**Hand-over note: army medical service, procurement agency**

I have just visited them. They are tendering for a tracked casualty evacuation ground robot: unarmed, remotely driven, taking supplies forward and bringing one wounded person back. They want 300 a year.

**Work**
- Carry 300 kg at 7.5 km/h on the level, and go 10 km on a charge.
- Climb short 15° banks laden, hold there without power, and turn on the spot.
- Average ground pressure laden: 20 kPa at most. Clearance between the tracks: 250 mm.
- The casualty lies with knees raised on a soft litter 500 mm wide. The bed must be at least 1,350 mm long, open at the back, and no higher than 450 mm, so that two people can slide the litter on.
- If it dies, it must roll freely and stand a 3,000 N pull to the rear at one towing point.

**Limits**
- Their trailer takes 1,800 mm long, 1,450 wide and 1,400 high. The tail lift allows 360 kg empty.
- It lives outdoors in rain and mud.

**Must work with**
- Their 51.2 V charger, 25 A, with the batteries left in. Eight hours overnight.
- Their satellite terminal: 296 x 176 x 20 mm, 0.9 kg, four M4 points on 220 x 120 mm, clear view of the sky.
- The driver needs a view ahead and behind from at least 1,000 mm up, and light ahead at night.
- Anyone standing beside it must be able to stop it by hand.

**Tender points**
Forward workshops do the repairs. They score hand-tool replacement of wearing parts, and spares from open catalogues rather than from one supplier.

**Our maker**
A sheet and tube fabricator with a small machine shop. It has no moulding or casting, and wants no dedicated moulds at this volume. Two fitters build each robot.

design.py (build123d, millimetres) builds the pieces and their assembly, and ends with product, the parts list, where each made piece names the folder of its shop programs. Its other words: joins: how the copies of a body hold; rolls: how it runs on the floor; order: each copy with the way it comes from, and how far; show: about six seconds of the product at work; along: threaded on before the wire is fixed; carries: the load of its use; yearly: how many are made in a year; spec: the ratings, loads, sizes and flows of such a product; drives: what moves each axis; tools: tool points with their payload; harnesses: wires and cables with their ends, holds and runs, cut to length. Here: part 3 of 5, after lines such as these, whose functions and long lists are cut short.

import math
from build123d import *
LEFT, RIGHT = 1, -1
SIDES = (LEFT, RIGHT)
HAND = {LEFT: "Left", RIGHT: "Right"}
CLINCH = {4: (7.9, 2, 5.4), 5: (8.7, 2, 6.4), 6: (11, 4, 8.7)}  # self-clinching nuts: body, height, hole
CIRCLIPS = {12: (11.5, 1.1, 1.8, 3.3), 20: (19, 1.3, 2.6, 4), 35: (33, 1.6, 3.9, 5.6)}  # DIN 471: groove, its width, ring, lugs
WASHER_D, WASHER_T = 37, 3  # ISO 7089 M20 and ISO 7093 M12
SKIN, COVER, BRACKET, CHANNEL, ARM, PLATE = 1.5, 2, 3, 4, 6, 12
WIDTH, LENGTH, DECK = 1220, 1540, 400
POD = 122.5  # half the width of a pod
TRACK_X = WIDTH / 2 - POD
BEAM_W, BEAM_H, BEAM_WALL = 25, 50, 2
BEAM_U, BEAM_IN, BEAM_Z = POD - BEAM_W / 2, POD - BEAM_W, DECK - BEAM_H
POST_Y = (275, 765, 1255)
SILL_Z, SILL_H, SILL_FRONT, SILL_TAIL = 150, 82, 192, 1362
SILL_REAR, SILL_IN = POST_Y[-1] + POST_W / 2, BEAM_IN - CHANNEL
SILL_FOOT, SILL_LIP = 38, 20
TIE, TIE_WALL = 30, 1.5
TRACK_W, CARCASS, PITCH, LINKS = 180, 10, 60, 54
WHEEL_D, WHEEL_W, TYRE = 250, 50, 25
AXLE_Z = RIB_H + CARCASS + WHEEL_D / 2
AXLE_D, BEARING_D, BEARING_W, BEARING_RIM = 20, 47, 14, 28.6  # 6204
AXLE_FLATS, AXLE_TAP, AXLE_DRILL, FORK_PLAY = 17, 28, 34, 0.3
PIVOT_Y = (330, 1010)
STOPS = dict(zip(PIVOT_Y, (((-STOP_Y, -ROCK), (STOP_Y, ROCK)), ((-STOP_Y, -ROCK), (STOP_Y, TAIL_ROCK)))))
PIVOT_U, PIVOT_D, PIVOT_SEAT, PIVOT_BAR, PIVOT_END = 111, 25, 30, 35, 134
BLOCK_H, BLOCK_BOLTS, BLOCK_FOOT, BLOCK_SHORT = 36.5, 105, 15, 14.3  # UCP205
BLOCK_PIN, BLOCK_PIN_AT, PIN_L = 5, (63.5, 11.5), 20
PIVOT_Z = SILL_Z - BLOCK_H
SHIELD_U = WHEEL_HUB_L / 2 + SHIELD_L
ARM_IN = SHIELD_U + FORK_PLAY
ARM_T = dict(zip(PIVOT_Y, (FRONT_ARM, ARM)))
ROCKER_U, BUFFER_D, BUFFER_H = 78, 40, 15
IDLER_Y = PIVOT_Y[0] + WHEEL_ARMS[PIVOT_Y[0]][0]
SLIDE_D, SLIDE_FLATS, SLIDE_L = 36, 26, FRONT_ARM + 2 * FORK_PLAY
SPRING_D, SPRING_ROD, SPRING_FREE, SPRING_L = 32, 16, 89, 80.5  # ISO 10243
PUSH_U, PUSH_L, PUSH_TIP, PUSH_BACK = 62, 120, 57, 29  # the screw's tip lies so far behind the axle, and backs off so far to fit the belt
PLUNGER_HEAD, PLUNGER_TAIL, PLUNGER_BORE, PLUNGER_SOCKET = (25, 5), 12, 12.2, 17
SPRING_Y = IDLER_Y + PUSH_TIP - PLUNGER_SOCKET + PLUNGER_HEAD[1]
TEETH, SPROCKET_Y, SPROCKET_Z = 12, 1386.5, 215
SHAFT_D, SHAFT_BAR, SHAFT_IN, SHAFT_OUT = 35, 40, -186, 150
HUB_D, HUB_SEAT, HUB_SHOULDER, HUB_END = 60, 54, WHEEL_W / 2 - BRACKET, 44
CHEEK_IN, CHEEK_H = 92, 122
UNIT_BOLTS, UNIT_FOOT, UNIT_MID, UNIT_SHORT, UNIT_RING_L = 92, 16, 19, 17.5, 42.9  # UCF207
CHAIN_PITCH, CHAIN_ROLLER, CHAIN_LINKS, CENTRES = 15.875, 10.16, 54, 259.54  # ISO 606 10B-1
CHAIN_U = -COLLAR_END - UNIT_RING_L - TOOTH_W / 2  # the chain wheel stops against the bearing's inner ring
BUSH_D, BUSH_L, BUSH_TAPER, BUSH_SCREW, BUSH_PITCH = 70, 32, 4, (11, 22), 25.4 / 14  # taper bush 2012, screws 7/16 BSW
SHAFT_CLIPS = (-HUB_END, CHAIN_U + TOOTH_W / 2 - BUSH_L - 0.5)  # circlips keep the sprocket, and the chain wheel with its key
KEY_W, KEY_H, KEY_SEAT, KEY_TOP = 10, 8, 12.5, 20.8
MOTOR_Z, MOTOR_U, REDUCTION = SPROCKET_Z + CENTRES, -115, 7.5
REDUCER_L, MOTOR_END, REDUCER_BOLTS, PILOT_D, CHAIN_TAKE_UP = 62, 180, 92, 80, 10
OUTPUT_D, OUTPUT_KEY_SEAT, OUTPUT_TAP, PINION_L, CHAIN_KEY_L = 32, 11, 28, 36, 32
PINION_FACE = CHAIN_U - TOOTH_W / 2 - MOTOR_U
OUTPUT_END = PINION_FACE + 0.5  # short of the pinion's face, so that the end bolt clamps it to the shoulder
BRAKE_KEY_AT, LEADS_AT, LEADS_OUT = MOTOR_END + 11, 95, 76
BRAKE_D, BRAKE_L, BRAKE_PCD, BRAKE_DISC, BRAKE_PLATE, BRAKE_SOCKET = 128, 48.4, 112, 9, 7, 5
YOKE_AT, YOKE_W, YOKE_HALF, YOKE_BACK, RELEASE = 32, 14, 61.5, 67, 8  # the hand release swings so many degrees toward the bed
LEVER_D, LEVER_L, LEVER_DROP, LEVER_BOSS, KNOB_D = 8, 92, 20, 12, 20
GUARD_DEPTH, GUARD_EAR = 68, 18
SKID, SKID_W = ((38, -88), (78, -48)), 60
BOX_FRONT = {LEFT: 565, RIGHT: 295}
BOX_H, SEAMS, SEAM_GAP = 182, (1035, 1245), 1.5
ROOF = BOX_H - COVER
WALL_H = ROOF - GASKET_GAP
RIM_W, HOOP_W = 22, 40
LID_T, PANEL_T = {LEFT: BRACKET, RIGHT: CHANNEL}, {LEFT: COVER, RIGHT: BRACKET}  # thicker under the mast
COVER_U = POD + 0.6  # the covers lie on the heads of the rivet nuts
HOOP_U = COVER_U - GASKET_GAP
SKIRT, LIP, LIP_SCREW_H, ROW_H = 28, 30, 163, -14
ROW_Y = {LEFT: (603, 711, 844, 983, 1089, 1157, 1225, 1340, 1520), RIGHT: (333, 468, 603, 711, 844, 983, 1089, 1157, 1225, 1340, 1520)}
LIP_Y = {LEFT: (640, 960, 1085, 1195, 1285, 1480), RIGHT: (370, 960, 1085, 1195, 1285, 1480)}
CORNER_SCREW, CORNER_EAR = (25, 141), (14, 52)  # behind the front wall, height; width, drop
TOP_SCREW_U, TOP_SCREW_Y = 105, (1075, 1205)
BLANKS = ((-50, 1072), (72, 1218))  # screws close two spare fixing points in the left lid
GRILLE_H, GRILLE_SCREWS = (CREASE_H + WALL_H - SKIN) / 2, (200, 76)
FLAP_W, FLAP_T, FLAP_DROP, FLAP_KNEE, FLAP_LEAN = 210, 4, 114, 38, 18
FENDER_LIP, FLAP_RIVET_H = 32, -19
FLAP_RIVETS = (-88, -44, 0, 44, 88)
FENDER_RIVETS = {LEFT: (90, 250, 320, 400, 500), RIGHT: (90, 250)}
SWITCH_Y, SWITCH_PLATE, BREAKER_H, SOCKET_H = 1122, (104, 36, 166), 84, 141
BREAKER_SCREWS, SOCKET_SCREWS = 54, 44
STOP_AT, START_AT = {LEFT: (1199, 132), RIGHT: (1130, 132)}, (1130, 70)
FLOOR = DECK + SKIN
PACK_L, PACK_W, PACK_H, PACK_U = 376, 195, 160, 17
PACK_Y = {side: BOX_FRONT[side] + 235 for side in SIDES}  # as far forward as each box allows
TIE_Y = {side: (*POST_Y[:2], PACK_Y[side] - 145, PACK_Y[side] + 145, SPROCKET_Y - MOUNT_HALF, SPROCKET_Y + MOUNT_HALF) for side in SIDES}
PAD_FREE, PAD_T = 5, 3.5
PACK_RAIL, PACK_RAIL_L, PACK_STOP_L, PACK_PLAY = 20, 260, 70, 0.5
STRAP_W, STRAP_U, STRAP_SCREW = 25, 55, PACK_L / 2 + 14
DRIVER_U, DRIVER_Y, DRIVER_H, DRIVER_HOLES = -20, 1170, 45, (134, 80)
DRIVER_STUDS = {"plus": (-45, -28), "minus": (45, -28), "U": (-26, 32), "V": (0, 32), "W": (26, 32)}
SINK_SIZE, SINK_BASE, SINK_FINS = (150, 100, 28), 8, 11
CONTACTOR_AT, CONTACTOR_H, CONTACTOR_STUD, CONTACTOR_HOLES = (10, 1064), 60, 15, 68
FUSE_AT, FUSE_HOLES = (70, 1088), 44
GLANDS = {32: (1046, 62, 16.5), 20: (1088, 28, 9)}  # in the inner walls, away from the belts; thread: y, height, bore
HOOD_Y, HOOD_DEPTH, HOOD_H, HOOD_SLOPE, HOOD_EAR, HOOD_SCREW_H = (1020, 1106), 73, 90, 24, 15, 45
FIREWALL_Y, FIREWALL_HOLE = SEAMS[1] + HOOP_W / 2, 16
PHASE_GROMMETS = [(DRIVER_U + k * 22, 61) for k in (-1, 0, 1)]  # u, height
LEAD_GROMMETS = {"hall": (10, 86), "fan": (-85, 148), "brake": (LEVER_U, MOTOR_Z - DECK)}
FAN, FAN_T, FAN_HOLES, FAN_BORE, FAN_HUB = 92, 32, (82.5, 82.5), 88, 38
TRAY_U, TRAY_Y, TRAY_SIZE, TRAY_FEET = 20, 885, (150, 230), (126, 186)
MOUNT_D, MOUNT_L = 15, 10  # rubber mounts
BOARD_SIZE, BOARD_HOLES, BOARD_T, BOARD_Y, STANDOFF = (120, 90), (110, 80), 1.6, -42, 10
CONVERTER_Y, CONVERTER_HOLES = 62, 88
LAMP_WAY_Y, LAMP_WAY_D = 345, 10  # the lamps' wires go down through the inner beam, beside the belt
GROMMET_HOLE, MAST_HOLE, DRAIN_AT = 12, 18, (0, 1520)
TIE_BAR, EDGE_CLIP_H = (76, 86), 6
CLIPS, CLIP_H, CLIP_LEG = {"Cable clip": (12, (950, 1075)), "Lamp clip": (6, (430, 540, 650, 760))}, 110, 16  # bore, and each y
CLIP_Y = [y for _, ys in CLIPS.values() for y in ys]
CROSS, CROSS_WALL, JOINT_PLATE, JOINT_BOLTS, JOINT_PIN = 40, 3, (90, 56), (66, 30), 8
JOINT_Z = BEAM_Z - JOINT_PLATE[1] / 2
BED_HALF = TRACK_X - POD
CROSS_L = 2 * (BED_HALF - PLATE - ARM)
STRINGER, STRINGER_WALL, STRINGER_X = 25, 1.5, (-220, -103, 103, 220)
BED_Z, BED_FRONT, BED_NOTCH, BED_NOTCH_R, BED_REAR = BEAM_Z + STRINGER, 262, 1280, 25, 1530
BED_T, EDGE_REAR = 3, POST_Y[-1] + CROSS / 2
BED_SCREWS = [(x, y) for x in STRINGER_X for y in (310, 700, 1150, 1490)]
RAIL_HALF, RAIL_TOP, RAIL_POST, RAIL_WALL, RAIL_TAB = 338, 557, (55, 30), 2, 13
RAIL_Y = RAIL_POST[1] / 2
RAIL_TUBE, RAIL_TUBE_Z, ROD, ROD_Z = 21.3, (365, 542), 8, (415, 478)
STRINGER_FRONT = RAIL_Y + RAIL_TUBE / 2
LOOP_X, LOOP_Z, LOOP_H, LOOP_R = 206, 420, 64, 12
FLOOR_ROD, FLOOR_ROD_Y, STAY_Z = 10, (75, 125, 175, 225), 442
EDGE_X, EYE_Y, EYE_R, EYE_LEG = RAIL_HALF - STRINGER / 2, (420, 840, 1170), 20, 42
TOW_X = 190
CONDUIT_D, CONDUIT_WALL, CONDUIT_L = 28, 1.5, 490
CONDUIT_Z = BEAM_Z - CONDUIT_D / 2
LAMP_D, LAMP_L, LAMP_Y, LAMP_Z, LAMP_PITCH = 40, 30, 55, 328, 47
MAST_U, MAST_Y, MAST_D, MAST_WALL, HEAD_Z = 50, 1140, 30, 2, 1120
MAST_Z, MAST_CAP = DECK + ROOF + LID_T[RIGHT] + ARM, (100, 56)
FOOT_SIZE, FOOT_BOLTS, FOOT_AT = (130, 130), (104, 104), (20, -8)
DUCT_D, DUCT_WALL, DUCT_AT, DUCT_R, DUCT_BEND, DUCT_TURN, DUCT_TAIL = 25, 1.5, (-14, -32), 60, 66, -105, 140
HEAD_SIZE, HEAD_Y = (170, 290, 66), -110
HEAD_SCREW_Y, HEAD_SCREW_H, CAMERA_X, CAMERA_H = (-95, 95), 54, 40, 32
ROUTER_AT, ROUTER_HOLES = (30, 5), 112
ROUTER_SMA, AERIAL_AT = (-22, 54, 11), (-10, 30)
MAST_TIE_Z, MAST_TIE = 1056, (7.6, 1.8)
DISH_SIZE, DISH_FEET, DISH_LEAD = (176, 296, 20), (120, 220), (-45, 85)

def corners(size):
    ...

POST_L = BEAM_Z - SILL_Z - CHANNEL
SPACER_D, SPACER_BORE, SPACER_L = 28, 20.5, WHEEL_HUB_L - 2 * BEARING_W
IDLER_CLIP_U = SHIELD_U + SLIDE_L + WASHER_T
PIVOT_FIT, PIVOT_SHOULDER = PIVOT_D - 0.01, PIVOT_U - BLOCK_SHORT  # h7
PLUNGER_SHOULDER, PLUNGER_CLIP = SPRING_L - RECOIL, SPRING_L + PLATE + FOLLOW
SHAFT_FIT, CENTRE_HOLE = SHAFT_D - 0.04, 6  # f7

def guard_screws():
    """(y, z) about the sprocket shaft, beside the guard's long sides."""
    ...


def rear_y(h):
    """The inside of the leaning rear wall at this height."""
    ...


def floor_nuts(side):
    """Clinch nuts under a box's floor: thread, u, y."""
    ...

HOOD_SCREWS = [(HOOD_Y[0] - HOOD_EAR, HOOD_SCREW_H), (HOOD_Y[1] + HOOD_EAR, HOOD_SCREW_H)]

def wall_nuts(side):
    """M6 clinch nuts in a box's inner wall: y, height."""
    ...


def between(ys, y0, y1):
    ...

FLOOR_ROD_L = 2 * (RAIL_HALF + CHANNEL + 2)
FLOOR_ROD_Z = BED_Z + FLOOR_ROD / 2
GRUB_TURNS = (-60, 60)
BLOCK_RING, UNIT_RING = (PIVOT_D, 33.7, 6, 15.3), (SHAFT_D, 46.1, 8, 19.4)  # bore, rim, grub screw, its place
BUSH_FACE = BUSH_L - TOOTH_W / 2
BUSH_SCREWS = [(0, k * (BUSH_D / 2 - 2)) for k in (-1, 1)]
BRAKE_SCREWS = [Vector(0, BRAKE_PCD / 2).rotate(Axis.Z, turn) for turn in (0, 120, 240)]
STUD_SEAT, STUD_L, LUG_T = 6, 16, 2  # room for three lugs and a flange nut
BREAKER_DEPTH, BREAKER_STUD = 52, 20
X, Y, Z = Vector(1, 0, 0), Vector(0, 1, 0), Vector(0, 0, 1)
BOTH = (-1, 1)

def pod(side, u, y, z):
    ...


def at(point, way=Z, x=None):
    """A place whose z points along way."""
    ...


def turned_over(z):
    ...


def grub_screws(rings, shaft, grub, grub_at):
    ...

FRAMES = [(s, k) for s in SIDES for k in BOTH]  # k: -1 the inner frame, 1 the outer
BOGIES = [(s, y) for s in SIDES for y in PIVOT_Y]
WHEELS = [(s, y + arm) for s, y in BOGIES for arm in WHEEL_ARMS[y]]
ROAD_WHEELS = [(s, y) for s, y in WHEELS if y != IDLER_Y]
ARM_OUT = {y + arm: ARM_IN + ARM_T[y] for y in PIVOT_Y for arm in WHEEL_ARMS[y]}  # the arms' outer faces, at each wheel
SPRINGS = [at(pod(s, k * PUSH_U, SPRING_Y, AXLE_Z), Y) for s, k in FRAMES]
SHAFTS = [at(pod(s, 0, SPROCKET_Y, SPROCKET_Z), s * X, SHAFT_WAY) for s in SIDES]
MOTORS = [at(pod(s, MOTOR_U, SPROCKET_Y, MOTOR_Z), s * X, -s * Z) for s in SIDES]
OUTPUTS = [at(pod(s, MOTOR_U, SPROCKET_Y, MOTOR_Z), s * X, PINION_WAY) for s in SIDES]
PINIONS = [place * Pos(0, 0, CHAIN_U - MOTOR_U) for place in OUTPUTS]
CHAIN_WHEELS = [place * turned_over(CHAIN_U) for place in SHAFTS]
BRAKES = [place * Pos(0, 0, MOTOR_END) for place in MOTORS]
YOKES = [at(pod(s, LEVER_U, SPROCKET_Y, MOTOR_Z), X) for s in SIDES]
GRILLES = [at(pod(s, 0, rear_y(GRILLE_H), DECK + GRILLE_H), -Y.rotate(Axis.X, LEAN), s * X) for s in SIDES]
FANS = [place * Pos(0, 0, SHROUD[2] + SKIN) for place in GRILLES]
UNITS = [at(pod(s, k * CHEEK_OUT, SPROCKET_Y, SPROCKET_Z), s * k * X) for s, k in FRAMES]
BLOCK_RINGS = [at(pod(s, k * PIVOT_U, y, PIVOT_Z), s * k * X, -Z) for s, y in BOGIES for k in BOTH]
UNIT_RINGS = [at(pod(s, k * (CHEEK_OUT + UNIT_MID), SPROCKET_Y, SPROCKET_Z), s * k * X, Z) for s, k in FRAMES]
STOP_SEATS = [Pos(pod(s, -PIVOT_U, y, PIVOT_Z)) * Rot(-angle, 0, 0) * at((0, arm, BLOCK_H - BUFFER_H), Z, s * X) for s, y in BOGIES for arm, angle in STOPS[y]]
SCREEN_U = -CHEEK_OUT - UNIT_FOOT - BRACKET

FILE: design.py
BEARINGS = [at(pod(s, k * SPACER_L / 2, y, AXLE_Z), s * k * X) for s, y in WHEELS for k in BOTH]
LAMPS = [at((x + k * LAMP_PITCH / 2, LAMP_Y, LAMP_Z), -Y) for x in STRINGER_X[1:3] for k in BOTH]
TRAY = at(pod(RIGHT, TRAY_U, TRAY_Y, FLOOR + MOUNT_L))
BOARD = TRAY * Pos(0, BOARD_Y, STANDOFF)
CONVERTER = TRAY * Pos(0, CONVERTER_Y, COVER)
CONTROLLERS = {s: at(pod(s, DRIVER_U, DRIVER_Y, FLOOR)) for s in SIDES}
CONTACTOR, FUSE = at(pod(LEFT, *CONTACTOR_AT, FLOOR)), at(pod(LEFT, *FUSE_AT, FLOOR))
SWITCHES = at(pod(LEFT, COVER_U + COVER, SWITCH_Y, DECK), X)
BREAKER, SOCKET = SWITCHES * Pos(0, BREAKER_H, -COVER), SWITCHES * Pos(0, SOCKET_H, ARM)
HAND_STOPS = {s: at(pod(s, COVER_U + PANEL_T[s], STOP_AT[s][0], DECK + STOP_AT[s][1]), s * X) for s in SIDES}
START = at(pod(RIGHT, COVER_U + PANEL_T[RIGHT], START_AT[0], DECK + START_AT[1]), -X)
MAST = at(pod(RIGHT, MAST_U, MAST_Y, MAST_Z))
FOOT_HOLES = [MAST * Pos(*FOOT_AT) * Pos(*p) for p in corners(FOOT_BOLTS)]
HEAD = at(pod(RIGHT, MAST_U, MAST_Y + HEAD_Y, HEAD_Z))
HEAD_TOP = HEAD_SIZE[2] + SKIN
ROUTER, DISH = HEAD * Pos(*ROUTER_AT, SKIN), HEAD * Pos(0, 0, HEAD_TOP + SKIN + MOUNT_L)
CAMERAS = [HEAD * at((CAMERA_X, k * HEAD_SIZE[1] / 2, CAMERA_H), k * Y) for k in BOTH]
AERIAL = HEAD * at((AERIAL_AT[0], HEAD_SIZE[1] / 2, AERIAL_AT[1]), Y)

# The power studs: the seat, and how many lugs lie on it, the heaviest lowest
STUDS = [(place * Pos(*spot, DRIVER_H + STUD_SEAT), 3 if stud == "minus" else 1) for place in CONTROLLERS.values() for stud, spot in DRIVER_STUDS.items()]
STUDS += [(CONTACTOR * Pos(k * CONTACTOR_STUD, 0, CONTACTOR_H), lugs) for k, lugs in zip(BOTH, (2, 1))]
STUDS += [(BREAKER * Pos(0, k * BREAKER_STUD) * turned_over(-BREAKER_DEPTH - STUD_SEAT), lugs) for k, lugs in zip(BOTH, (2, 3))]

# Nuts, rivets and bushes that are set in a piece: the piece, and the place
SET_IN = {
    "Rivet nut": [(f"{HAND[s]} outer beam-1", at(pod(s, POD, y, DECK + ROW_H), s * X)) for s in SIDES for y in ROW_Y[s]],
    "Bed rivet nut": [(f"Stringer-{1 + STRINGER_X.index(x)}", at((x, y, BED_Z))) for x, y in BED_SCREWS],
    "Fender rivet": [(f"{HAND[s]} outer beam-1", at(pod(s, POD + SKIN, y, DECK + ROW_H), s * X)) for s in SIDES for y in FENDER_RIVETS[s]]
    + [(f"Inner beam-{n}", at(pod(s, -POD - SKIN, y, DECK - BEAM_H / 2), -s * X)) for n, s in enumerate(SIDES, 1) for y in FENDER_RIVETS[RIGHT]],
    "Flap rivet": [(f"Front tie-{n}", at(pod(s, u, -FLAP_T - SKIN, DECK + FLAP_RIVET_H), -Y)) for n, s in enumerate(SIDES, 1) for u in FLAP_RIVETS],
    "Clip rivet": [("Right tub-1", at(pod(RIGHT, -POD, y, DECK + CLIP_H + CLIP_LEG), X)) for y in CLIP_Y],
    "Conduit bush": [(f"Conduit-{n}", at((s * CONDUIT_L / 2, y, CONDUIT_Z), s * X)) for n, (y, *_) in enumerate(GLANDS.values(), 1) for s in SIDES],
    "Lamp bush": [(host, at(pod(RIGHT, -BEAM_U, LAMP_WAY_Y, z), way)) for host, z, way in (("Right tub-1", FLOOR, Z), ("Inner beam-2", BEAM_Z, -Z))],
    "Frame pin": [(f"Joint pad-{3 * n + k + 2}", at((s * (BED_HALF - PIN_L), POST_Y[k + 1] + k * JOINT_BOLTS[0] / 2, JOINT_Z), -s * X)) for n, s in enumerate(SIDES) for k in BOTH],
    "Mast bush": [("Right middle lid-1", MAST * Pos(*DUCT_AT, -ARM))],  # its collar turns back water that creeps under the foot
    "Rail plug": [(f"Rail tube-{n}", at((s * RAIL_HALF, RAIL_Y, z), s * X)) for n, z in enumerate(RAIL_TUBE_Z, 1) for s in SIDES],
    "Stringer plug": [(f"{name}-{n}", at((x, y, BEAM_Z + STRINGER / 2), Y))
                      for name, xs, y in (("Stringer", STRINGER_X, BED_REAR), ("Edge stringer", (-EDGE_X, EDGE_X), EDGE_REAR)) for n, x in enumerate(xs, 1)],
    "Standoff": [("Electronics tray-1", TRAY * Pos(x, BOARD_Y + y)) for x, y in corners(BOARD_HOLES)],
    **{f"Clinch nut M{size}": [(f"{HAND[s]} tub-1", at(pod(s, u, y, DECK), -Z)) for s in SIDES for d, u, y in floor_nuts(s) if d == size] for size in CLINCH},
}
for s in SIDES:
    SET_IN["Clinch nut M6"] += [(f"{HAND[s]} tub-1", at(pod(s, SKIN - POD, y, DECK + h), s * X)) for y, h in wall_nuts(s)]
    SET_IN["Clinch nut M6"] += [(f"{HAND[s]} front wall-1", at(pod(s, COVER_U - SKIN, BOX_FRONT[s] + CORNER_SCREW[0], DECK + CORNER_SCREW[1]), -s * X))]
    SET_IN["Clinch nut M6"] += [(f"{HAND[s]} service panel-1", at(pod(s, TOP_SCREW_U, y, DECK + ROOF - PANEL_T[s]), -Z)) for y in TOP_SCREW_Y]
SET_IN["Clinch nut M4"] += [("Electronics tray-1", CONVERTER * Pos(k * CONVERTER_HOLES / 2, 0) * turned_over(-COVER)) for k in BOTH]
SET_IN["Clinch nut M4"] += [("Head box-1", ROUTER * Pos(0, k * ROUTER_HOLES / 2) * turned_over(-SKIN)) for k in BOTH]
SET_IN["Clinch nut M4"] += [("Head box-1", HEAD * at((k * (HEAD_SIZE[0] / 2 - SKIN), y, HEAD_SCREW_H), -k * X)) for k in BOTH for y in HEAD_SCREW_Y]
SET_IN["Clinch nut M6"] += [("Left middle lid-1", at(pod(LEFT, u, y, DECK + ROOF), -Z)) for u, y in BLANKS]
for n, (grille, fan) in enumerate(zip(GRILLES, FANS), 1):
    SET_IN["Clinch nut M4"] += [(f"Fan shroud-{n}", fan * Pos(*p) * turned_over(-SKIN)) for p in corners(FAN_HOLES)]
    SET_IN["Clinch nut M5"] += [(f"Fan shroud-{n}", grille * Pos(*p, SKIN)) for p in corners(GRILLE_SCREWS)]

PLACES = {
    **{name: [place for _, place in seats] for name, seats in SET_IN.items()},
    **{f"{HAND[s]} {name}": [at(pod(s, 0, 0, DECK))] for s in SIDES
       for name in ("fender", "tub", "rear wall", "battery cover", "motor cover", "service panel", "middle lid")},
    **{f"{HAND[s]} front wall": [at(pod(s, 0, BOX_FRONT[s], DECK))] for s in SIDES},
    **{f"{HAND[s]} bulkhead": [at(pod(s, 0, SEAMS[0] - HOOP_W / 2, DECK))] for s in SIDES},
    **{f"{HAND[s]} firewall": [at(pod(s, 0, FIREWALL_Y, DECK), Z, -X)] for s in SIDES},
    **{f"{HAND[s]} rim gasket": [at(pod(s, RIM_W / 2 + 1 - POD, BOX_FRONT[s] + 4, DECK + WALL_H))] for s in SIDES},
    **{f"{HAND[s]} outer beam": [at(pod(s, BEAM_U, BRACKET, DECK - BEAM_H / 2), Y)] for s in SIDES},
    **{f"{HAND[hand]} sill": [at((s * TRACK_X + hand * SILL_IN, 0, SILL_Z)) for s in SIDES] for hand in SIDES},
    "Cross gasket": [at(pod(s, RIM_W - POD - 1, y, DECK + WALL_H), Z, -s * Y) for s in SIDES for y in (BOX_FRONT[s] + 12, *SEAMS, rear_y(WALL_H) - 11)],
    "Side gasket": [at(pod(s, HOOP_U, y, FLOOR), s * X, s * Y) for s in SIDES for y in SEAMS],
    "Inner beam": [at(pod(s, -BEAM_U, BRACKET, DECK - BEAM_H / 2), Y, -s * X) for s in SIDES],
    "Beam cap": [at(pod(s, k * BEAM_U, 0, DECK - BEAM_H / 2), Y) for s, k in FRAMES],
    "Post": [at(pod(s, k * BEAM_U, y, BEAM_Z - POST_L), Z, s * k * X) for s, k in FRAMES for y in POST_Y],
    "Sill cap": [at(pod(s, k * (SILL_IN + SILL_FOOT / 2), SILL_FRONT, SILL_Z + (SILL_H - CHANNEL) / 2), -Y) for s, k in FRAMES],
    "Sill rib": [at(pod(s, -BEAM_IN, y + arm, SILL_Z + CHANNEL), s * Y, -s * X) for s, y in BOGIES for arm, _ in STOPS[y] if y + arm > PIVOT_Y[0]],
    "Weld nut": [at(pod(s, k * PIVOT_U, y + j * BLOCK_BOLTS / 2, SILL_Z + CHANNEL), Z, Y) for s, k in FRAMES for y in PIVOT_Y for j in BOTH],
    "Front tie": [at((s * TRACK_X - BEAM_IN, TIE / 2, DECK - TIE / 2), X, -Z) for s in SIDES],
    "Tie": [at((s * TRACK_X - BEAM_IN, y, DECK - TIE / 2), X, -Z) for s in SIDES for y in TIE_Y[s]],
    "Bearing cheek": [at(pod(s, k * (CHEEK_IN + PLATE / 2), SPROCKET_Y, SPROCKET_Z), X) for s, k in FRAMES],
    "Chain screen": [at(pod(s, SCREEN_U + BRACKET / 2, SPROCKET_Y, SPROCKET_Z), X) for s in SIDES],
    "Chain skid": [at(pod(s, SCREEN_U - SKID_W / 2, SPROCKET_Y, SPROCKET_Z), X) for s in SIDES],
    "Joint pad": [at((s * BED_HALF, y, JOINT_Z), -s * X) for s in SIDES for y in POST_Y],
    "End plate": [at((s * CROSS_L / 2, y, JOINT_Z), s * X) for s in SIDES for y in POST_Y],
    "Frame bolt": [at((s * CROSS_L / 2, y + dy, JOINT_Z + dz), -s * X) for s in SIDES for y in POST_Y for dy, dz in corners(JOINT_BOLTS)],

    "Track": [at(pod(s, 0, 0, 0)) for s in SIDES],

    **{name: [at(pod(s, 0, y, AXLE_Z), X) for s, y in WHEELS] for name in ("Wheel", "Tyre", "Bearing spacer")},
    "Wheel bearing outer": BEARINGS,
    "Wheel bearing inner": BEARINGS,
    "Mud shield": [at(pod(s, k * SHIELD_U, y, AXLE_Z), -s * k * X) for s, y in ROAD_WHEELS for k in BOTH],
    "Idler axle": [at(pod(s, 0, IDLER_Y, AXLE_Z), X) for s in SIDES],
    "Wheel axle": [at(pod(s, 0, y, AXLE_Z), X) for s, y in ROAD_WHEELS],
    "Axle bolt": [at(pod(s, k * ARM_OUT[y], y, AXLE_Z), s * k * X) for s, y in ROAD_WHEELS for k in BOTH],
    **{name: [at(pod(s, k * (ARM_IN + ARM_T[y] / 2), y, PIVOT_Z), X) for s, k in FRAMES] for name, y in zip(("Front arm", "Rear arm"), PIVOT_Y)},
    "Pivot shaft": [at(pod(s, 0, y, PIVOT_Z), X) for s, y in BOGIES],
    **{name: [at(pod(s, -ROCKER_U - PLATE / 2, y, PIVOT_Z), X) for s in SIDES] for name, y in zip(("Stop rocker", "Tail stop rocker"), PIVOT_Y)},
    "Stop pad": STOP_SEATS,
    "Bump stop": STOP_SEATS,
    "Slide collar": [at(pod(s, k * SHIELD_U, IDLER_Y, AXLE_Z), -s * k * X, Z) for s, k in FRAMES],
    "Slide washer": [at(pod(s, k * (SHIELD_U + SLIDE_L), IDLER_Y, AXLE_Z), s * k * X) for s, k in FRAMES],
    "Axle circlip": [at(pod(s, k * IDLER_CLIP_U, IDLER_Y, AXLE_Z), s * k * X) for s, k in FRAMES],
    "Tension lug": [at(pod(s, k * PUSH_U, SPRING_Y + SPRING_L, AXLE_Z), Y, s * k * X) for s, k in FRAMES],
    "Tension nut": [at(pod(s, k * PUSH_U, IDLER_Y - AXLE_FLATS / 2, AXLE_Z), -Y, Z) for s, k in FRAMES],
    "Tension screw": [at(pod(s, k * PUSH_U, IDLER_Y + PUSH_TIP - PUSH_L, AXLE_Z), -Y, Z) for s, k in FRAMES],  # ahead of the sills, open to a spanner from the side
    "Recoil spring": SPRINGS,
    "Spring plunger": SPRINGS,
    "Plunger circlip": [place * Pos(0, 0, PLUNGER_CLIP) for place in SPRINGS],
    "Pillow block": [at(pod(s, k * PIVOT_U, y, SILL_Z), -Z, -Y) for s, y in BOGIES for k in BOTH],
    "Pillow block ring": BLOCK_RINGS,
    "Pillow block grub screw": grub_screws(BLOCK_RINGS, PIVOT_FIT, *BLOCK_RING[2:]),
    "Pillow block bolt": [at(pod(s, k * PIVOT_U, y + j * BLOCK_BOLTS / 2, SILL_Z - BLOCK_FOOT), -Z) for s, y in BOGIES for k in BOTH for j in BOTH],
    "Pillow block pin": [at(pod(s, k * (PIVOT_U + BLOCK_PIN_AT[1]), y + BLOCK_PIN_AT[0], SILL_Z - BLOCK_FOOT), -Z, Y) for s, y in BOGIES for k in BOTH],

    "Drive shaft": SHAFTS,
    "Sprocket hub": SHAFTS,
    "Guide disc": [at(pod(s, k * HUB_SHOULDER, SPROCKET_Y, SPROCKET_Z), s * k * X) for s, k in FRAMES],
    "Sprocket plate": [at(pod(s, k * (HUB_SHOULDER + BRACKET), SPROCKET_Y, SPROCKET_Z), s * k * X) for s, k in FRAMES],
    "Sprocket key": [place * Pos(KEY_SEAT, 0, 0) for place in SHAFTS],
    "Chain wheel key": [place * Pos(KEY_SEAT, 0, BUSH_FACE - CHAIN_KEY_L / 2) for place in CHAIN_WHEELS],
    "Shaft circlip": [place * turned_over(z) for place in SHAFTS for z in SHAFT_CLIPS],
    "Hub set screw": [place * at((KEY_SEAT + KEY_H + 10, 0, 0), X) for place in SHAFTS],
    "Flange unit": UNITS,
    "Flange unit ring": UNIT_RINGS,
    "Flange unit grub screw": grub_screws(UNIT_RINGS, SHAFT_FIT, *UNIT_RING[2:]),
    "Flange unit bolt": [place * Pos(*p, UNIT_FOOT) for place in UNITS[1::2] for p in corners((UNIT_BOLTS, UNIT_BOLTS))],
    "Screen bolt": [place * Pos(*p, UNIT_FOOT + BRACKET) for place in UNITS[::2] for p in corners((UNIT_BOLTS, UNIT_BOLTS))],
    "Chain wheel": CHAIN_WHEELS,
    "Taper bush": CHAIN_WHEELS,
    "Bush screw": [place * Pos(*p, BUSH_FACE) for place in CHAIN_WHEELS for p in BUSH_SCREWS],
    "Pinion": PINIONS,
    "Pinion washer": [place * turned_over(PINION_FACE) for place in OUTPUTS],
    "Pinion bolt": [place * turned_over(PINION_FACE - WASHER_T) for place in OUTPUTS],
    "Pinion key": [place * Pos(OUTPUT_KEY_SEAT, 0, OUTPUT_END + CHAIN_KEY_L / 2) for place in OUTPUTS],
    "Chain": [at(pod(s, CHAIN_U, SPROCKET_Y, MOTOR_Z), X, -Z) for s in SIDES],
    "Chain guard": [at(pod(s, -POD - GUARD_DEPTH, SPROCKET_Y, SPROCKET_Z), s * X, s * Y) for s in SIDES],
    "Guard screw": [at(pod(s, -POD - SKIN, SPROCKET_Y + y, SPROCKET_Z + z), -s * X) for s in SIDES for y, z in guard_screws()],
    "Motor mount": [at(pod(s, MOTOR_U, SPROCKET_Y, FLOOR), Z, s * X) for s in SIDES],
    "Motor bolt": [place * Pos(*p) * turned_over(-CHANNEL) for place in MOTORS for p in corners((REDUCER_BOLTS, REDUCER_BOLTS))],
    **dict.fromkeys(("Reducer housing", "Motor housing", "Motor stator", "Motor rotor"), MOTORS),
    "Planet carrier": OUTPUTS,
    **dict.fromkeys(("Brake body", "Brake armature", "Brake disc"), BRAKES),
    "Brake key": [place * Pos(6, 0, BRAKE_KEY_AT) for place in MOTORS],
    "Brake screw": [place * Pos(p.X, p.Y, BRAKE_L) for place in BRAKES for p in BRAKE_SCREWS],
    "Release yoke": YOKES,
    "Release lever": [place * at((YOKE_BACK, -LEVER_DROP, 0), X) for place in YOKES],
    "Fan shroud": GRILLES,
    "Grille screw": [place * Pos(*p) * turned_over(-SKIN) for place in GRILLES for p in corners(GRILLE_SCREWS)],
    **dict.fromkeys(("Fan frame", "Fan rotor"), FANS),
    "Fan screw": [place * Pos(*p, FAN_T) for place in FANS for p in corners(FAN_HOLES)],

    "Mud flap": [at(pod(s, 0, 0, DECK)) for s in SIDES],
    "Panel screw": [at(pod(s, COVER_U + PANEL_T[s], y, DECK + ROW_H), s * X) for s in SIDES for y in between(ROW_Y[s], *SEAMS)],
    "Skirt screw": [at(pod(s, COVER_U + COVER, y, DECK + ROW_H), s * X) for s in SIDES for y in ROW_Y[s] if not SEAMS[0] < y < SEAMS[1]],
    "Cover screw": [at(pod(s, -POD - COVER, y, DECK + LIP_SCREW_H), -s * X) for s in SIDES for y in LIP_Y[s] if not SEAMS[0] < y < SEAMS[1]]
    + [at(pod(s, COVER_U + COVER, BOX_FRONT[s] + CORNER_SCREW[0], DECK + CORNER_SCREW[1]), s * X) for s in SIDES],
    "Lid screw": [at(pod(s, -POD - LID_T[s], y, DECK + LIP_SCREW_H), -s * X) for s in SIDES for y in between(LIP_Y[s], *SEAMS)]
    + [at(pod(s, TOP_SCREW_U, y, DECK + ROOF + LID_T[s])) for s in SIDES for y in TOP_SCREW_Y] + [at(pod(LEFT, u, y, DECK + ROOF + LID_T[LEFT])) for u, y in BLANKS],
    "Battery pad": [at(pod(s, PACK_U, PACK_Y[s], FLOOR)) for s in SIDES],
    "Battery rail": [at(pod(s, PACK_U + k * (PACK_W / 2 + PACK_PLAY), PACK_Y[s], FLOOR), Z, s * k * X) for s, k in FRAMES],
    "Battery stop": [at(pod(s, PACK_U, PACK_Y[s] + k * (PACK_L / 2 + PACK_PLAY), FLOOR), Z, k * Y) for s in SIDES for k in BOTH],
    "Battery": [at(pod(s, PACK_U, PACK_Y[s], FLOOR + PAD_T)) for s in SIDES],
    "Battery strap": [at(pod(s, PACK_U + k * STRAP_U, PACK_Y[s], FLOOR)) for s, k in FRAMES],
    "Strap screw": [at(pod(s, u, y, FLOOR + COVER)) for s in SIDES for d, u, y in floor_nuts(s) if d == 6],
    "Motor controller": list(CONTROLLERS.values()),
    "Heat sink": [place * Pos(0, 0, -SKIN) for place in CONTROLLERS.values()],
    "Controller screw": [place * Pos(*p, 6) for place in CONTROLLERS.values() for p in corners(DRIVER_HOLES)],
    "Contactor screw": [CONTACTOR * Pos(k * CONTACTOR_HOLES / 2, 0, 6) for k in BOTH],
    "Stud nut": [seat * Pos(0, 0, lugs * LUG_T) for seat, lugs in STUDS],
    "Contactor": [CONTACTOR],
    "Fuse holder": [FUSE],
    "Fuse screw": [FUSE * Pos(k * FUSE_HOLES / 2, 0, 3) for k in BOTH],
    "Switch plate": [SWITCHES],
    "Main breaker": [BREAKER],
    "Charge socket": [SOCKET],
    "Switch screw": [BREAKER * Pos(0, k * BREAKER_SCREWS / 2, COVER + ARM) for k in BOTH] + [SOCKET * Pos(k * SOCKET_SCREWS / 2, 0, 2.5) for k in BOTH],
    "Socket nut": [SOCKET * Pos(k * SOCKET_SCREWS / 2, 0) * turned_over(-ARM - COVER) for k in BOTH],
    **dict.fromkeys(("Stop button body", "Stop button head", "Stop button contacts"), list(HAND_STOPS.values())),
    "Stop button nut": [place * turned_over(-PANEL_T[s]) for s, place in HAND_STOPS.items()],
    "Start button": [START],
    "Start button nut": [START * turned_over(-PANEL_T[RIGHT])],
    **{f"Gland M{d}": [at(pod(s, SKIN - POD, y, DECK + h), s * X) for s in SIDES] for d, (y, h, _) in GLANDS.items()},
    **{f"Gland nut M{d}": [at(pod(s, -POD, y, DECK + h), -s * X) for s in SIDES] for d, (y, h, _) in GLANDS.items()},
    "Cable hood": [at(pod(s, -POD, sum(HOOD_Y) / 2, DECK), Z, -s * X) for s in SIDES],
    "Hood screw": [at(pod(s, -POD - COVER, y, DECK + h), -s * X) for s in SIDES for y, h in HOOD_SCREWS],
    **{name: [at(pod(s, u, FIREWALL_Y, DECK + h), -Y) for s in SIDES for u, h in spots] for name, spots in (("Phase grommet", PHASE_GROMMETS), ("Lead grommet", LEAD_GROMMETS.values()))},
    "Terminal grommet": [HEAD * Pos(*DISH_LEAD, HEAD_TOP)],
    **{name: [at(pod(RIGHT, SKIN - POD, y, DECK + CLIP_H + CLIP_LEG), -X, Z) for y in ys] for name, (_, ys) in CLIPS.items()},
    "Edge clip": [at(pod(RIGHT, PACK_U, SEAMS[0] + (SKIN - HOOP_W) / 2, DECK + TIE_BAR[1]))],
    "Electronics tray": [TRAY],
    "Tray mount": [TRAY * Pos(*p, -MOUNT_L) for p in corners(TRAY_FEET)],
    "Tray screw": [TRAY * Pos(*p, COVER) for p in corners(TRAY_FEET)],
    "Vehicle board": [BOARD],
    "Board screw": [BOARD * Pos(*p, BOARD_T) for p in corners(BOARD_HOLES)],
    "Converter": [CONVERTER],
    "Converter screw": [CONVERTER * Pos(k * CONVERTER_HOLES / 2, 0, 3) for k in BOTH],

    "Cross member": [at((-CROSS_L / 2, y, BEAM_Z - CROSS / 2), X) for y in POST_Y],
    "Stringer": [at((x, STRINGER_FRONT, BEAM_Z + STRINGER / 2), Y) for x in STRINGER_X],
    "Edge stringer": [at((k * EDGE_X, RAIL_POST[1], BEAM_Z + STRINGER / 2), Y) for k in BOTH],
    "Conduit": [at((-CONDUIT_L / 2, y, CONDUIT_Z), X) for y, *_ in GLANDS.values()],
    "Bed floor": [at((0, 0, BED_Z))],
    "Bed screw": [at((x, y, BED_Z + BED_T)) for x, y in BED_SCREWS],
    "Lashing eye": [at((s * EDGE_X, y, BEAM_Z - 3)) for s in SIDES for y in EYE_Y],
    "Towing eye": [at((s * TOW_X, POST_Y[-1] + CROSS / 2, BEAM_Z - CROSS / 2)) for s in SIDES],
    "Corner post": [at((s * (RAIL_HALF - RAIL_POST[0] / 2), RAIL_Y, BEAM_Z)) for s in SIDES],
    "Middle post": [at((0, RAIL_Y, BEAM_Z - RAIL_TAB))],
    "Rail cap": [at((s * (RAIL_HALF - RAIL_POST[0] / 2), RAIL_Y, RAIL_TOP)) for s in (*SIDES, 0)],
    "Rail tube": [at((-RAIL_HALF, RAIL_Y, z), X) for z in RAIL_TUBE_Z],
    "Rail rod": [at((-RAIL_HALF, RAIL_Y, z), X) for z in ROD_Z],
    "Rail loop": [at((s * LOOP_X, RAIL_Y - ROD, LOOP_Z), Z, s * X) for s in SIDES],
    "Floor rod": [at((-FLOOR_ROD_L / 2, y, FLOOR_ROD_Z), X) for y in FLOOR_ROD_Y],
    "Rail stay": [at((s * (RAIL_HALF + CHANNEL / 2), RAIL_Y, STAY_Z), X) for s in SIDES],
    "Stay sleeve": [at((s * RAIL_HALF, RAIL_Y, STAY_Z), -s * X) for s in SIDES],
    "Stay bolt": [at((s * (RAIL_HALF + CHANNEL), RAIL_Y, STAY_Z), s * X) for s in SIDES],
    "Stay nut": [at((s * (RAIL_HALF - RAIL_POST[0]), RAIL_Y, STAY_Z), -s * X) for s in SIDES],
    "Lamp bracket": [at((x, LAMP_Y + CHANNEL, LAMP_Z), -Y) for x in STRINGER_X[1:3]],
    "Lamp": LAMPS,
    "Lamp lens": LAMPS,
    "Lamp nut": [place * turned_over(-CHANNEL) for place in LAMPS],

    "Mast foot": [MAST * Pos(0, 0, -ARM)],
    "Mast bolt": FOOT_HOLES,
    "Mast nut": [place * turned_over(-ARM - LID_T[RIGHT]) for place in FOOT_HOLES],
    "Mast post": [MAST],
    "Mast duct": [MAST * Pos(*DUCT_AT) * Rot(0, 0, DUCT_TURN) * Rot(90, 0, 0)],
    "Mast cap": [at(pod(RIGHT, MAST_U, MAST_Y, HEAD_Z - BRACKET))],
    "Mast tie": [at(pod(RIGHT, MAST_U, MAST_Y, MAST_TIE_Z))],
    "Head box": [HEAD],
    "Head lid": [HEAD],
    "Head screw": [HEAD * at((k * (HEAD_SIZE[0] / 2 + SKIN), y, HEAD_SCREW_H), k * X) for k in BOTH for y in HEAD_SCREW_Y],
    "Router": [ROUTER],
    "Router screw": [ROUTER * Pos(0, k * ROUTER_HOLES / 2, 3) for k in BOTH],
    "Camera": CAMERAS,
    "Camera nut": [place * turned_over(-SKIN) for place in CAMERAS],
    "Aerial": [AERIAL],
    "Aerial nut": [AERIAL * turned_over(-SKIN)],
    "Satellite terminal": [DISH],
    "Terminal mount": [DISH * Pos(*p) * turned_over(0) for p in corners(DISH_FEET)],
    "Terminal screw": [DISH * Pos(*p) * turned_over(-MOUNT_L - SKIN) for p in corners(DISH_FEET)],
}


def copies(name, piece):
    return [place * piece for place in PLACES[name]]


BUTTON_SCREWS = {  # ISO 7380: thread, length
    "Panel screw": (6, 16), "Skirt screw": (6, 16), "Bed screw": (6, 16), "Lid screw": (6, 12), "Cover screw": (6, 10), "Guard screw": (6, 10), "Strap screw": (6, 10),
    "Hood screw": (6, 10), "Controller screw": (5, 16), "Contactor screw": (5, 12), "Grille screw": (5, 8), "Fan screw": (4, 40),
    "Switch screw": (4, 16), "Fuse screw": (4, 8), "Converter screw": (4, 8), "Router screw": (4, 8), "Head screw": (4, 8),
    "Tray screw": (4, 6), "Terminal screw": (4, 6), "Board screw": (3, 6),
}
GROMMETS = {"Phase grommet": (FIREWALL_HOLE, 7), "Lead grommet": (FIREWALL_HOLE, 5), "Terminal grommet": (GROMMET_HOLE, 4)}  # hole, bore

# ---------------------------------------------------------------- what the pieces are

TAN, BLACK, ZINC = "#b39f94 paint", "black paint", "zinc steel"


def pair(*names):
    return [f"{HAND[s]} {name}" for name in names for s in SIDES]


def made(material, finish, *names):
    return {name: {"folder": name.lower().replace(" ", "_"), "material": material, "finish": finish} for name in names}


def bought(what, material, finish, grams, *threads):
    return {"bought": what, "material": material, "finish": finish, "grams": grams, **({"threads": list(threads)} if threads else {})}


def male(d, pitch, top, tip):
    return {"male": True, "d": d, "pitch": pitch, "from": [0, 0, top], "to": [0, 0, tip]}


def female(d, pitch, start, end):
    return {"male": False, "d": d, "pitch": pitch, "from": start, "to": end}


def stud_thread(seat, way):
    return {"male": True, "d": 6, "pitch": 1, "from": seat, "to": Vector(seat) + way * STUD_L}


def ring_nut(what, material, finish, grams, d, pitch, height):
    return bought(what, material, finish, grams, female(d, pitch, (0, 0, 0), (0, 0, height)))


def grub_holes(bore, rim, grub, grub_at, pitch):
    return [female(grub, pitch, *[Vector(d / 2, 0, grub_at).rotate(Axis.Z, turn) for d in (rim, bore)]) for turn in GRUB_TURNS]


def flange_bolt(d, pitch, length, grams):
    return bought(f"hex flange bolt M{d} x {length}, class 8.8, zinc plated, with locking patch, DIN 6921", "steel, class 8.8", ZINC, grams, male(d, pitch, -2 * pitch, -length))


ROAD_WHEEL = f"heavy-duty wheel {WHEEL_D} x {WHEEL_W}, elastic rubber on a cast aluminium centre, 500 kg, with two ball bearings 6204-2RS and spacer"
CHAIN_WHEEL = "sprocket 10B-1, 28 teeth, with taper bush 2012, bore 35, keyway 10, and its two screws"
COOLING_FAN = f"sealed axial fan {FAN} x {FAN} x {FAN_T}, IP68, 12 V 7 W, 130 m3/h, with lead"
GEAR_MOTOR = "brushless gear motor 48 V 2 kW, IP65, 3000 rpm, 6.4 N m, 20 peak, Hall sensors and thermistor, with sealed planetary reducer 7.5 to 1, shaft 32"
BRAKE = "sealed spring-applied brake 16 N m, 24 V, IP65, bore 19, 128 x 48.4, with latching hand release, release contact and M8 socket"
PILLOW_BLOCK = "cast pillow block bearing UCP205 with triple-lip seals and dowel holes"
FLANGE_UNIT = "cast four-bolt flange bearing UCF207 with triple-lip seals"
STOP_BUTTON = "sealed mushroom emergency stop switch, 22 mm, twist release, two NC contacts 24 V 6 A"
START_BUTTON = "sealed momentary push switch, 19 mm, 24 V 2 A"
LAMP = "sealed LED lamp 24 V 3 W, 40 mm, with leads"

PIECES = {
    **made("mild steel S235", TAN, *pair("outer beam", "sill"), "Right middle lid", "Right service panel", "Inner beam", "Beam cap", "Post", "Sill cap", "Front tie", "Tie", "Joint pad",
           "Motor mount", "Cross member", "Stringer", "Edge stringer", "Conduit", "Lashing eye", "Corner post", "Middle post",
           "Rail cap", "Rail tube", "Rail rod", "Rail loop", "Floor rod", "Rail stay", "Stay sleeve", "Lamp bracket", "Mast post", "Mast cap"),
    **made("structural steel S355", TAN, "Sill rib", "End plate", "Towing eye", "Mast foot"),
    **made("steel DC01", TAN, *pair("fender", "tub", "front wall", "bulkhead", "firewall", "rear wall"), "Head box", "Battery rail", "Battery stop"),
    **made("aluminium 5052-H32", TAN, *pair("battery cover", "motor cover"), "Left middle lid", "Left service panel", "Switch plate", "Head lid", "Bed floor", "Chain guard", "Cable hood"),
    **made("steel DC01", BLACK, "Battery strap"),
    **made("mild steel S235", BLACK, "Bearing cheek", "Chain screen", "Chain skid", "Mast duct"),
    **made("structural steel S355", BLACK, "Front arm", "Rear arm", "Pivot shaft", "Stop rocker", "Tail stop rocker", "Stop pad", "Tension lug",
           "Sprocket hub", "Sprocket plate", "Guide disc"),
    **made("steel C45", ZINC, "Idler axle", "Wheel axle", "Drive shaft", "Spring plunger"),
    **made("mild steel S235", ZINC, "Mud shield"),
    **made("phosphor bronze", "bronze", "Slide collar"),
    **made("aluminium 5052-H32", "aluminium", "Electronics tray"),
    **made("aluminium 5052-H32", BLACK, "Fan shroud"),
    **made("rubber EPDM", "#3f6672 plastic", "Mud flap"),  # blue-grey rubber
    **made("foam", "black rubber", *pair("rim gasket"), "Cross gasket", "Side gasket", "Battery pad"),
    **made("FR4", "green plastic", "Vehicle board"),

    "Track": bought(f"endless rubber track belt {TRACK_W} x {PITCH} x {LINKS}, steel corded, two rows of horns", "rubber", "black rubber", 17000),
    "Wheel": bought(ROAD_WHEEL, "aluminium", BLACK, 950),
    "Tyre": bought(ROAD_WHEEL, "rubber", "black rubber", 1010),
    "Wheel bearing outer": bought(ROAD_WHEEL, "bearing steel 100Cr6", "bright steel", 72),
    "Wheel bearing inner": bought(ROAD_WHEEL, "bearing steel 100Cr6", "bright steel", 36),
    "Bearing spacer": bought(ROAD_WHEEL, "mild steel S235", ZINC, 62),
    "Recoil spring": bought(f"die spring ISO 10243 {SPRING_D} x {SPRING_FREE}, heavy load, 141 N/mm, free length {SPRING_FREE}", "spring steel", "#5a1f1c paint", 210),
    **{name: {**bought(f"shaft circlip DIN 471 {d} x {CIRCLIPS[d][1] - 0.1:g}, groove {CIRCLIPS[d][0]} x {CIRCLIPS[d][1]}", "spring steel", "blackened spring steel", grams), "flexible": True}
       for name, d, grams in (("Plunger circlip", PLUNGER_TAIL, 0.5), ("Axle circlip", AXLE_D, 1.3), ("Shaft circlip", SHAFT_D, 4))},
    **{name: bought(f"slotted spring pin ISO 8752 {d} x {PIN_L}, heavy duty", "spring steel", "oiled spring steel", grams)
       for name, d, grams in (("Pillow block pin", BLOCK_PIN, 1.8), ("Frame pin", JOINT_PIN, 4.5))},
    "Pillow block": bought(PILLOW_BLOCK, "cast iron", "#14694f paint", 715),
    "Pillow block ring": bought(PILLOW_BLOCK, "bearing steel 100Cr6", "bright steel", 82, *grub_holes(*BLOCK_RING, 1)),
    "Flange unit": bought(FLANGE_UNIT, "cast iron", "#22302f paint", 1284),
    "Flange unit ring": bought(FLANGE_UNIT, "bearing steel 100Cr6", "bright steel", 210, *grub_holes(*UNIT_RING, 1.25)),
    "Bump stop": bought("rubber bump stop 40 x 15, 70 Shore A, M8 stud", "rubber", "black rubber", 42, male(8, 1.25, 0, -10)),
    "Chain": bought(f"roller chain 10B-1, simplex, {CHAIN_LINKS} pitches", "steel", "steel", 815),
    "Pinion": bought("sprocket 10B-1, 14 teeth, bore 32, keyway 10", "steel C45", "steel", 480),
    "Pinion washer": bought("large or penny washer ISO7093 M12, 37 x 3, zinc steel", "steel", ZINC, 22),
    "Chain wheel": bought(CHAIN_WHEEL, "steel C45", "steel", 1330, *[female(BUSH_SCREW[0], BUSH_PITCH, (*p, BUSH_FACE), (*p, BUSH_FACE - BUSH_SCREW[1])) for p in BUSH_SCREWS]),
    "Taper bush": bought(CHAIN_WHEEL, "cast iron", "grey steel", 570),
    "Bush screw": bought(CHAIN_WHEEL, "steel", "blackened steel", 15, male(BUSH_SCREW[0], BUSH_PITCH, 0, -BUSH_SCREW[1])),
    "Reducer housing": bought(GEAR_MOTOR, "aluminium", "aluminium", 2100, *[female(10, 1.5, (*p, 0), (*p, 14)) for p in corners((REDUCER_BOLTS, REDUCER_BOLTS))]),
    "Planet carrier": bought(GEAR_MOTOR, "steel", "bright steel", 1450, female(12, 1.75, (0, 0, OUTPUT_END), (0, 0, OUTPUT_END + OUTPUT_TAP))),
    "Motor housing": bought(GEAR_MOTOR, "aluminium, cast iron rear shield", BLACK, 2700, *[female(6, 1, p + Z * MOTOR_END, p + Z * (MOTOR_END - 14)) for p in BRAKE_SCREWS]),
    "Motor stator": bought(GEAR_MOTOR, "electrical steel and copper", "copper", 3000),
    "Motor rotor": bought(GEAR_MOTOR, "steel", "bright steel", 1750),
    "Brake body": bought(BRAKE, "mild steel S235", ZINC, 1830),
    "Release yoke": bought(BRAKE, "mild steel S235", ZINC, 85, female(LEVER_D, 1.25, (YOKE_BACK + LEVER_BOSS, -LEVER_DROP, 0), (YOKE_BACK, -LEVER_DROP, 0))),
    "Release lever": bought(BRAKE, "steel, plastic knob", BLACK, 42, male(LEVER_D, 1.25, LEVER_BOSS, 0)),
    "Fan frame": bought(COOLING_FAN, "PBT", "black plastic", 110),
    "Fan rotor": bought(COOLING_FAN, "PBT", "black plastic", 80),
    "Brake armature": bought(BRAKE, "mild steel S235", "grey steel", 626),
    "Brake disc": bought(BRAKE, "steel hub, aluminium disc with linings", "black linings", 255),
    **{name: bought(f"parallel key DIN 6885 {size}", "steel C45", "bright steel", grams)
       for name, size, grams in (("Sprocket key", "A 10 x 8 x 70", 43), ("Chain wheel key", "B 10 x 8 x 32", 20), ("Pinion key", "B 10 x 8 x 32", 20), ("Brake key", "A 6 x 6 x 20", 5))},

    "Battery": bought("LiFePO4 battery pack 51.2 V 50 Ah with BMS protection and 10 A paralleling limiter, thermistors, 100 A fuse, SB50 socket and two handles", "ABS", "#2b4a78 plastic", 22000),
    "Motor controller": bought("potted brushless motor controller 48 V, 50 A, 150 A peak, CAN, with thermostatic fan output", "aluminium", "aluminium", 950,
                               *[stud_thread((*spot, DRIVER_H + STUD_SEAT), Z) for spot in DRIVER_STUDS.values()]),
    "Heat sink": bought("extruded aluminium heat sink 150 x 100 x 28, four M5 holes", "aluminium", "black anodised aluminium", 440,
                        *[female(5, 0.8, (*p, 0), (*p, -SINK_BASE)) for p in corners(DRIVER_HOLES)]),
    "Stud nut": ring_nut("serrated flange nut M6, class 8, zinc plated, DIN 6923", "steel, class 8", ZINC, 3.8, 6, 1, 6),
    "Contactor": bought("sealed DC contactor 80 V 150 A with precharge circuit, coil 24 V 6 W", "PBT", "black plastic", 260,
                        *[stud_thread((k * CONTACTOR_STUD, 0, CONTACTOR_H), Z) for k in BOTH]),
    "Main breaker": bought("sealed DC circuit breaker and isolator switch 80 V 100 A, rocker", "PBT", "black plastic", 140,
                           *[female(4, 0.7, (0, k * BREAKER_SCREWS / 2, 0), (0, k * BREAKER_SCREWS / 2, -10)) for k in BOTH],
                           *[stud_thread((0, k * BREAKER_STUD, -BREAKER_DEPTH - STUD_SEAT), -Z) for k in BOTH]),
    "Charge socket": bought("touch-proof panel charge socket 60 V 25 A with dust cap, 30 A fuse, leads, and an interlock contact that the plug opens", "PA6", "black plastic", 45),
    "Fuse holder": bought("blade fuse holder with fuse 80 V 7.5 A and screw terminals", "PA6", "black plastic", 22),
    "Converter": bought("potted DC converter 48 V to 24 V 10 A, common minus, with leads", "aluminium", "aluminium", 290),
    "Stop button body": bought(STOP_BUTTON, "PA6", "yellow plastic", 14, male(22, 1.5, -0.5, -13)),
    "Stop button head": bought(STOP_BUTTON, "PA6", "red plastic", 14),
    "Stop button contacts": bought(STOP_BUTTON, "PA6", "grey plastic", 28),
    "Stop button nut": ring_nut(STOP_BUTTON, "PA6", "grey plastic", 4, 22, 1.5, 6),
    "Start button": bought(START_BUTTON, "stainless steel 304", "stainless steel", 25, male(19, 1, 0, -16)),
    "Start button nut": ring_nut(START_BUTTON, "nickel brass", "nickel", 4, 19, 1, 3),
    **{f"Gland M{d}": bought(f"nylon cable gland M{d} x 1.5, multi-wire seal", "PA6", "black plastic", grams, male(d, 1.5, 0, -10)) for d, grams in ((32, 26), (20, 11))},
    **{f"Gland nut M{d}": ring_nut(f"nylon gland lock nut M{d} x 1.5", "PA6", "black plastic", grams, d, 1.5, h) for d, grams, h in ((32, 5, 7), (20, 2, 6))},
    **{name: {**bought(f"rubber grommet for a {hole} mm hole, {hole} x {bore}, 1.5 mm panel", "rubber", "black rubber", 1), "flexible": True} for name, (hole, bore) in GROMMETS.items()},
    "Lamp bush": bought(f"push-in rubber end bush for a hole of {LAMP_WAY_D}", "rubber", "black rubber", 0.8),
    "Mast bush": bought("push-in rubber end bush for a hole of 18", "rubber", "black rubber", 1.5),
    "Rail plug": bought("ribbed rubber end cap for round tube 21.3 x 2", "rubber", "black rubber", 1.6),
    "Stringer plug": bought("ribbed end cap for square tube 25 x 25 x 1.5", "PE", "black plastic", 4),
    "Conduit bush": bought("push-in rubber end bush for a tube of 25 bore", "rubber", "black rubber", 2),
    **{name: bought(f"P-clip {bore} mm, band 12 wide, rubber-lined steel, M4", "zinc steel", ZINC, 2 + bore / 2) for name, (bore, _) in CLIPS.items()},
    "Mast tie": {**bought("cable tie 200 x 7.6, black, UV-resistant", "PA6", "black plastic", 3), "flexible": True},
    "Edge clip": bought("edge clip cable tie mount with steel spring claws, for sheet 1 to 3", "PA6", "black plastic", 1.5),
    "Lamp": bought(LAMP, "aluminium", TAN, 60, male(10, 1, 0, -12)),
    "Lamp lens": bought(LAMP, "PC", "#cfc2ba plastic", 5),
    "Camera": bought("sealed USB camera 5 V 1.5 W, M20 barrel, with lead", "aluminium", BLACK, 32, male(20, 1, 0, -12)),
    "Camera nut": ring_nut("panel nut M20 x 1", "nickel brass", "nickel", 7, 20, 1, 4),
    "Router": bought("router 24 V 6 W with 868 MHz control radio, CAN port, single-pair Ethernet and USB video server", "aluminium", "dark grey paint", 190),
    "Aerial": bought("sealed puck aerial 868 MHz, M12 stud, with coax lead", "ABS", "black plastic", 40, male(12, 1, 0, -12)),
    "Aerial nut": ring_nut("panel nut M12 x 1", "nickel brass", "nickel", 3, 12, 1, 3),
    "Satellite terminal": bought("flat satellite terminal 24 V 30 W with position receiver, and a lead for supply and single-pair Ethernet", "ASA", "white plastic", 900,
                                 *[female(4, 0.7, (*p, 0), (*p, 8)) for p in corners(DISH_FEET)]),
    **dict.fromkeys(("Tray mount", "Terminal mount"), bought("rubber buffer 15 x 10, M4 stud and tapped hole", "rubber on steel plates", "black rubber", 6,
                                                             male(4, 0.7, 0, -6), female(4, 0.7, (0, 0, MOUNT_L), (0, 0, MOUNT_L - 6)))),

    # Screws that have neither a lock nut nor a locking patch go in with medium thread locker, which has no join
    **{name: {"bought": f"ISO7380 M{d}x{length}", "finish": ZINC} for name, (d, length) in BUTTON_SCREWS.items()},
    **{f"Clinch nut M{d}": {"bought": f"CLINCH M{d}"} for d in CLINCH},
    **{name: {"bought": size, "finish": ZINC} for name, size in {
        "Frame bolt": "ISO4762 M10x16", "Brake screw": "ISO4762 M6x60", "Tension screw": f"ISO4017 M12x{PUSH_L}", "Stay bolt": "ISO4017 M8x70",
        "Hub set screw": "ISO4026 M8x10", "Slide washer": "ISO7089 M20", "Tension nut": "ISO4032 M12",
        "Pillow block grub screw": "ISO4026 M6x6", "Flange unit grub screw": "ISO4026 M8x8",
        "Stay nut": "ISO7040 M8", "Mast nut": "ISO7040 M8", "Socket nut": "ISO10511 M4", "Lamp nut": "ISO4035 M10x1", "Standoff": f"STANDOFF M3x{STANDOFF}"}.items()},
    "Axle bolt": flange_bolt(12, 1.75, 25, 46),
    "Pinion bolt": flange_bolt(12, 1.75, 25, 46),
    "Flange unit bolt": flange_bolt(12, 1.75, 30, 50),
    "Screen bolt": flange_bolt(12, 1.75, 35, 54),
    "Pillow block bolt": flange_bolt(10, 1.5, 30, 33),
    "Motor bolt": flange_bolt(10, 1.5, 20, 28),

    "Mast bolt": flange_bolt(8, 1.25, 25, 19),
    "Weld nut": ring_nut("hexagon weld nut M10, DIN 929", "mild steel S235", TAN, 10, 10, 1.5, 8),
    **{name: {**bought(f"M6 steel blind rivet nut, {head} head", "zinc steel", ZINC, 3.4, female(6, 1, (0, 0, -4.5), (0, 0, -11))), "set": True}
       for name, head in (("Rivet nut", "thin"), ("Bed rivet nut", "countersunk"))},
    **{name: {**bought(f"steel blind rivet {size}, ISO 15979", "mild steel", ZINC, grams), "set": True}
       for name, size, grams in (("Fender rivet", "4 x 8", 1.4), ("Clip rivet", "4 x 8", 1.4), ("Flap rivet", "4.8 x 12", 2.6))},
}


# ---------------------------------------------------------------- how they hold together and move

def place_of(copy):
    name, number = copy.rsplit("-", 1)
    return PLACES[name][int(number) - 1]


def pick(*names, side=0, k=0, y=None, reach=1):
    """The copies of these pieces: on one side, inboard (k = -1) or outboard of its track, within reach of y."""
    spots = [(f"{name}-{n}", place.position) for name in names for n, place in enumerate(PLACES[name], 1)]
    return [copy for copy, p in spots if p.X * side >= 0 and (abs(p.X) - TRACK_X) * k >= 0 and (y is None or abs(p.Y - y) < reach)]


def one(*names, **where):
    return pick(*names, **where)[0]


def joined(how, these, those):
    return [[a, b, how] for a in these for b in those]


def label(side, name):
    return f"{HAND[side].lower()} {name}"


BEAMS, SILLS, ARMS, AXLES = (*pair("outer beam"), "Inner beam"), pair("sill"), ("Front arm", "Rear arm"), ("Idler axle", "Wheel axle")
ROCKERS, BOGIE_REACH = ("Stop rocker", "Tail stop rocker"), (PIVOT_Y[1] - PIVOT_Y[0]) / 2
BOGIE_NAMES = dict(zip(PIVOT_Y, ("front bogie", "rear bogie")))
WHEEL_NAMES = dict(zip([y for _, y in WHEELS], ("idler", "wheel 2", "wheel 3", "wheel 4")))


def all_joins():
    """Welds are MIG; sheet is stitched."""
    joins = [[f"{name}-{n}", host, "stake" if PIECES[name].get("set") else "press"] for name, seats in SET_IN.items() for n, (host, _) in enumerate(seats, 1)]
    for s, k in FRAMES:
        here = dict(side=s, k=k)
        joins += joined("weld", pick(*SILLS, **here), pick("Post", "Sill cap", "Sill rib", "Weld nut", "Bearing cheek", **here))
        joins += joined("weld", pick(*BEAMS, **here), pick("Post", "Beam cap", **here) + pick("Tie", "Front tie", side=s))
        joins += joined("weld", pick("Bearing cheek", **here), pick("Post", y=POST_Y[-1], **here))
        joins += joined("weld", pick("Front arm", **here), pick("Tension lug", **here)) + joined("weld", pick("Guide disc", **here), pick("Sprocket plate", **here))
        joins += joined("press", pick("Pillow block pin", **here), pick(*SILLS, **here)) + joined("snap", pick("Plunger circlip", **here), pick("Spring plunger", **here))
    for s in SIDES:
        walls = pick(*pair("front wall", "bulkhead", "firewall", "rear wall"), side=s)
        tub = pick(*pair("tub"), side=s)
        joins += joined("weld", tub, walls + pick(*BEAMS, "Motor mount", "Battery rail", "Battery stop", side=s))
        joins += joined("weld", tub + pick("Motor mount", side=s), pick("Tie", side=s, y=SPROCKET_Y, reach=100))
        joins += joined("weld", pick("Chain screen", side=s), pick("Chain skid", side=s))
        joins += joined("weld", pick("Edge stringer", side=s), pick("Corner post", "Lashing eye", side=s) + pick("Cross member", "Floor rod"))
        joins += joined("glue", tub, pick(*pair("rim gasket"), "Battery pad", side=s))
        joins += [[a, b, "glue"] for a, b in zip(pick("Cross gasket", "Side gasket", side=s), walls + walls[1:3])]
        joins += joined("snap", pick("Shaft circlip", side=s), pick("Drive shaft", side=s)) + joined("snap", pick("Axle circlip", side=s), pick("Idler axle", side=s))
        joins += joined("weld", pick("Sprocket hub", side=s), pick("Sprocket plate", "Guide disc", side=s))
        joins += joined("weld", pick("Rail loop", "Stay sleeve", side=s), pick("Corner post", side=s)) + joined("weld", pick("Rail loop", side=s), ["Rail rod-2"])
        for y in POST_Y:
            joins += joined("weld", pick("Joint pad", side=s, y=y), pick("Post", side=s, k=-1, y=y))
            joins += joined("weld", pick("End plate", side=s, y=y), pick("Cross member", y=y))
    for s, y in BOGIES:
        joins += joined("weld", pick("Pivot shaft", side=s, y=y), pick(*ARMS, *ROCKERS, side=s, y=y))
        joins += joined("weld", pick(*ROCKERS, side=s, y=y), pick("Stop pad", side=s, y=y, reach=BOGIE_REACH))
    joins += joined("clamp", pick("Edge clip"), pick("Right bulkhead")) + joined("tie", pick("Mast tie"), pick("Mast post"))
    stringers, posts = pick("Stringer"), pick("Corner post", "Middle post")
    joins += joined("weld", stringers, pick("Cross member", "Floor rod") + ["Rail tube-1"]) + joined("weld", stringers[::3], pick("Conduit"))
    joins += joined("weld", posts, pick("Rail tube", "Rail rod")) + joined("weld", pick("Rail stay"), ["Floor rod-2"])
    joins += [[a, b, "weld"] for a, b in zip(pick("Rail cap", "Lamp bracket"), posts + stringers[1:3])]
    joins += joined("weld", pick("Towing eye"), ["Cross member-3"])
    joins += joined("weld", pick("Mast foot"), pick("Mast post", "Mast duct")) + joined("weld", pick("Head box"), pick("Mast cap", "Mast duct"))
    return joins + joined("weld", pick("Mast post"), pick("Mast cap"))


def hinge(name, on, point, **more):
    return {"name": name, "type": "hinge", "on": on, "moves": name, "at": point, "axis": X, **more}
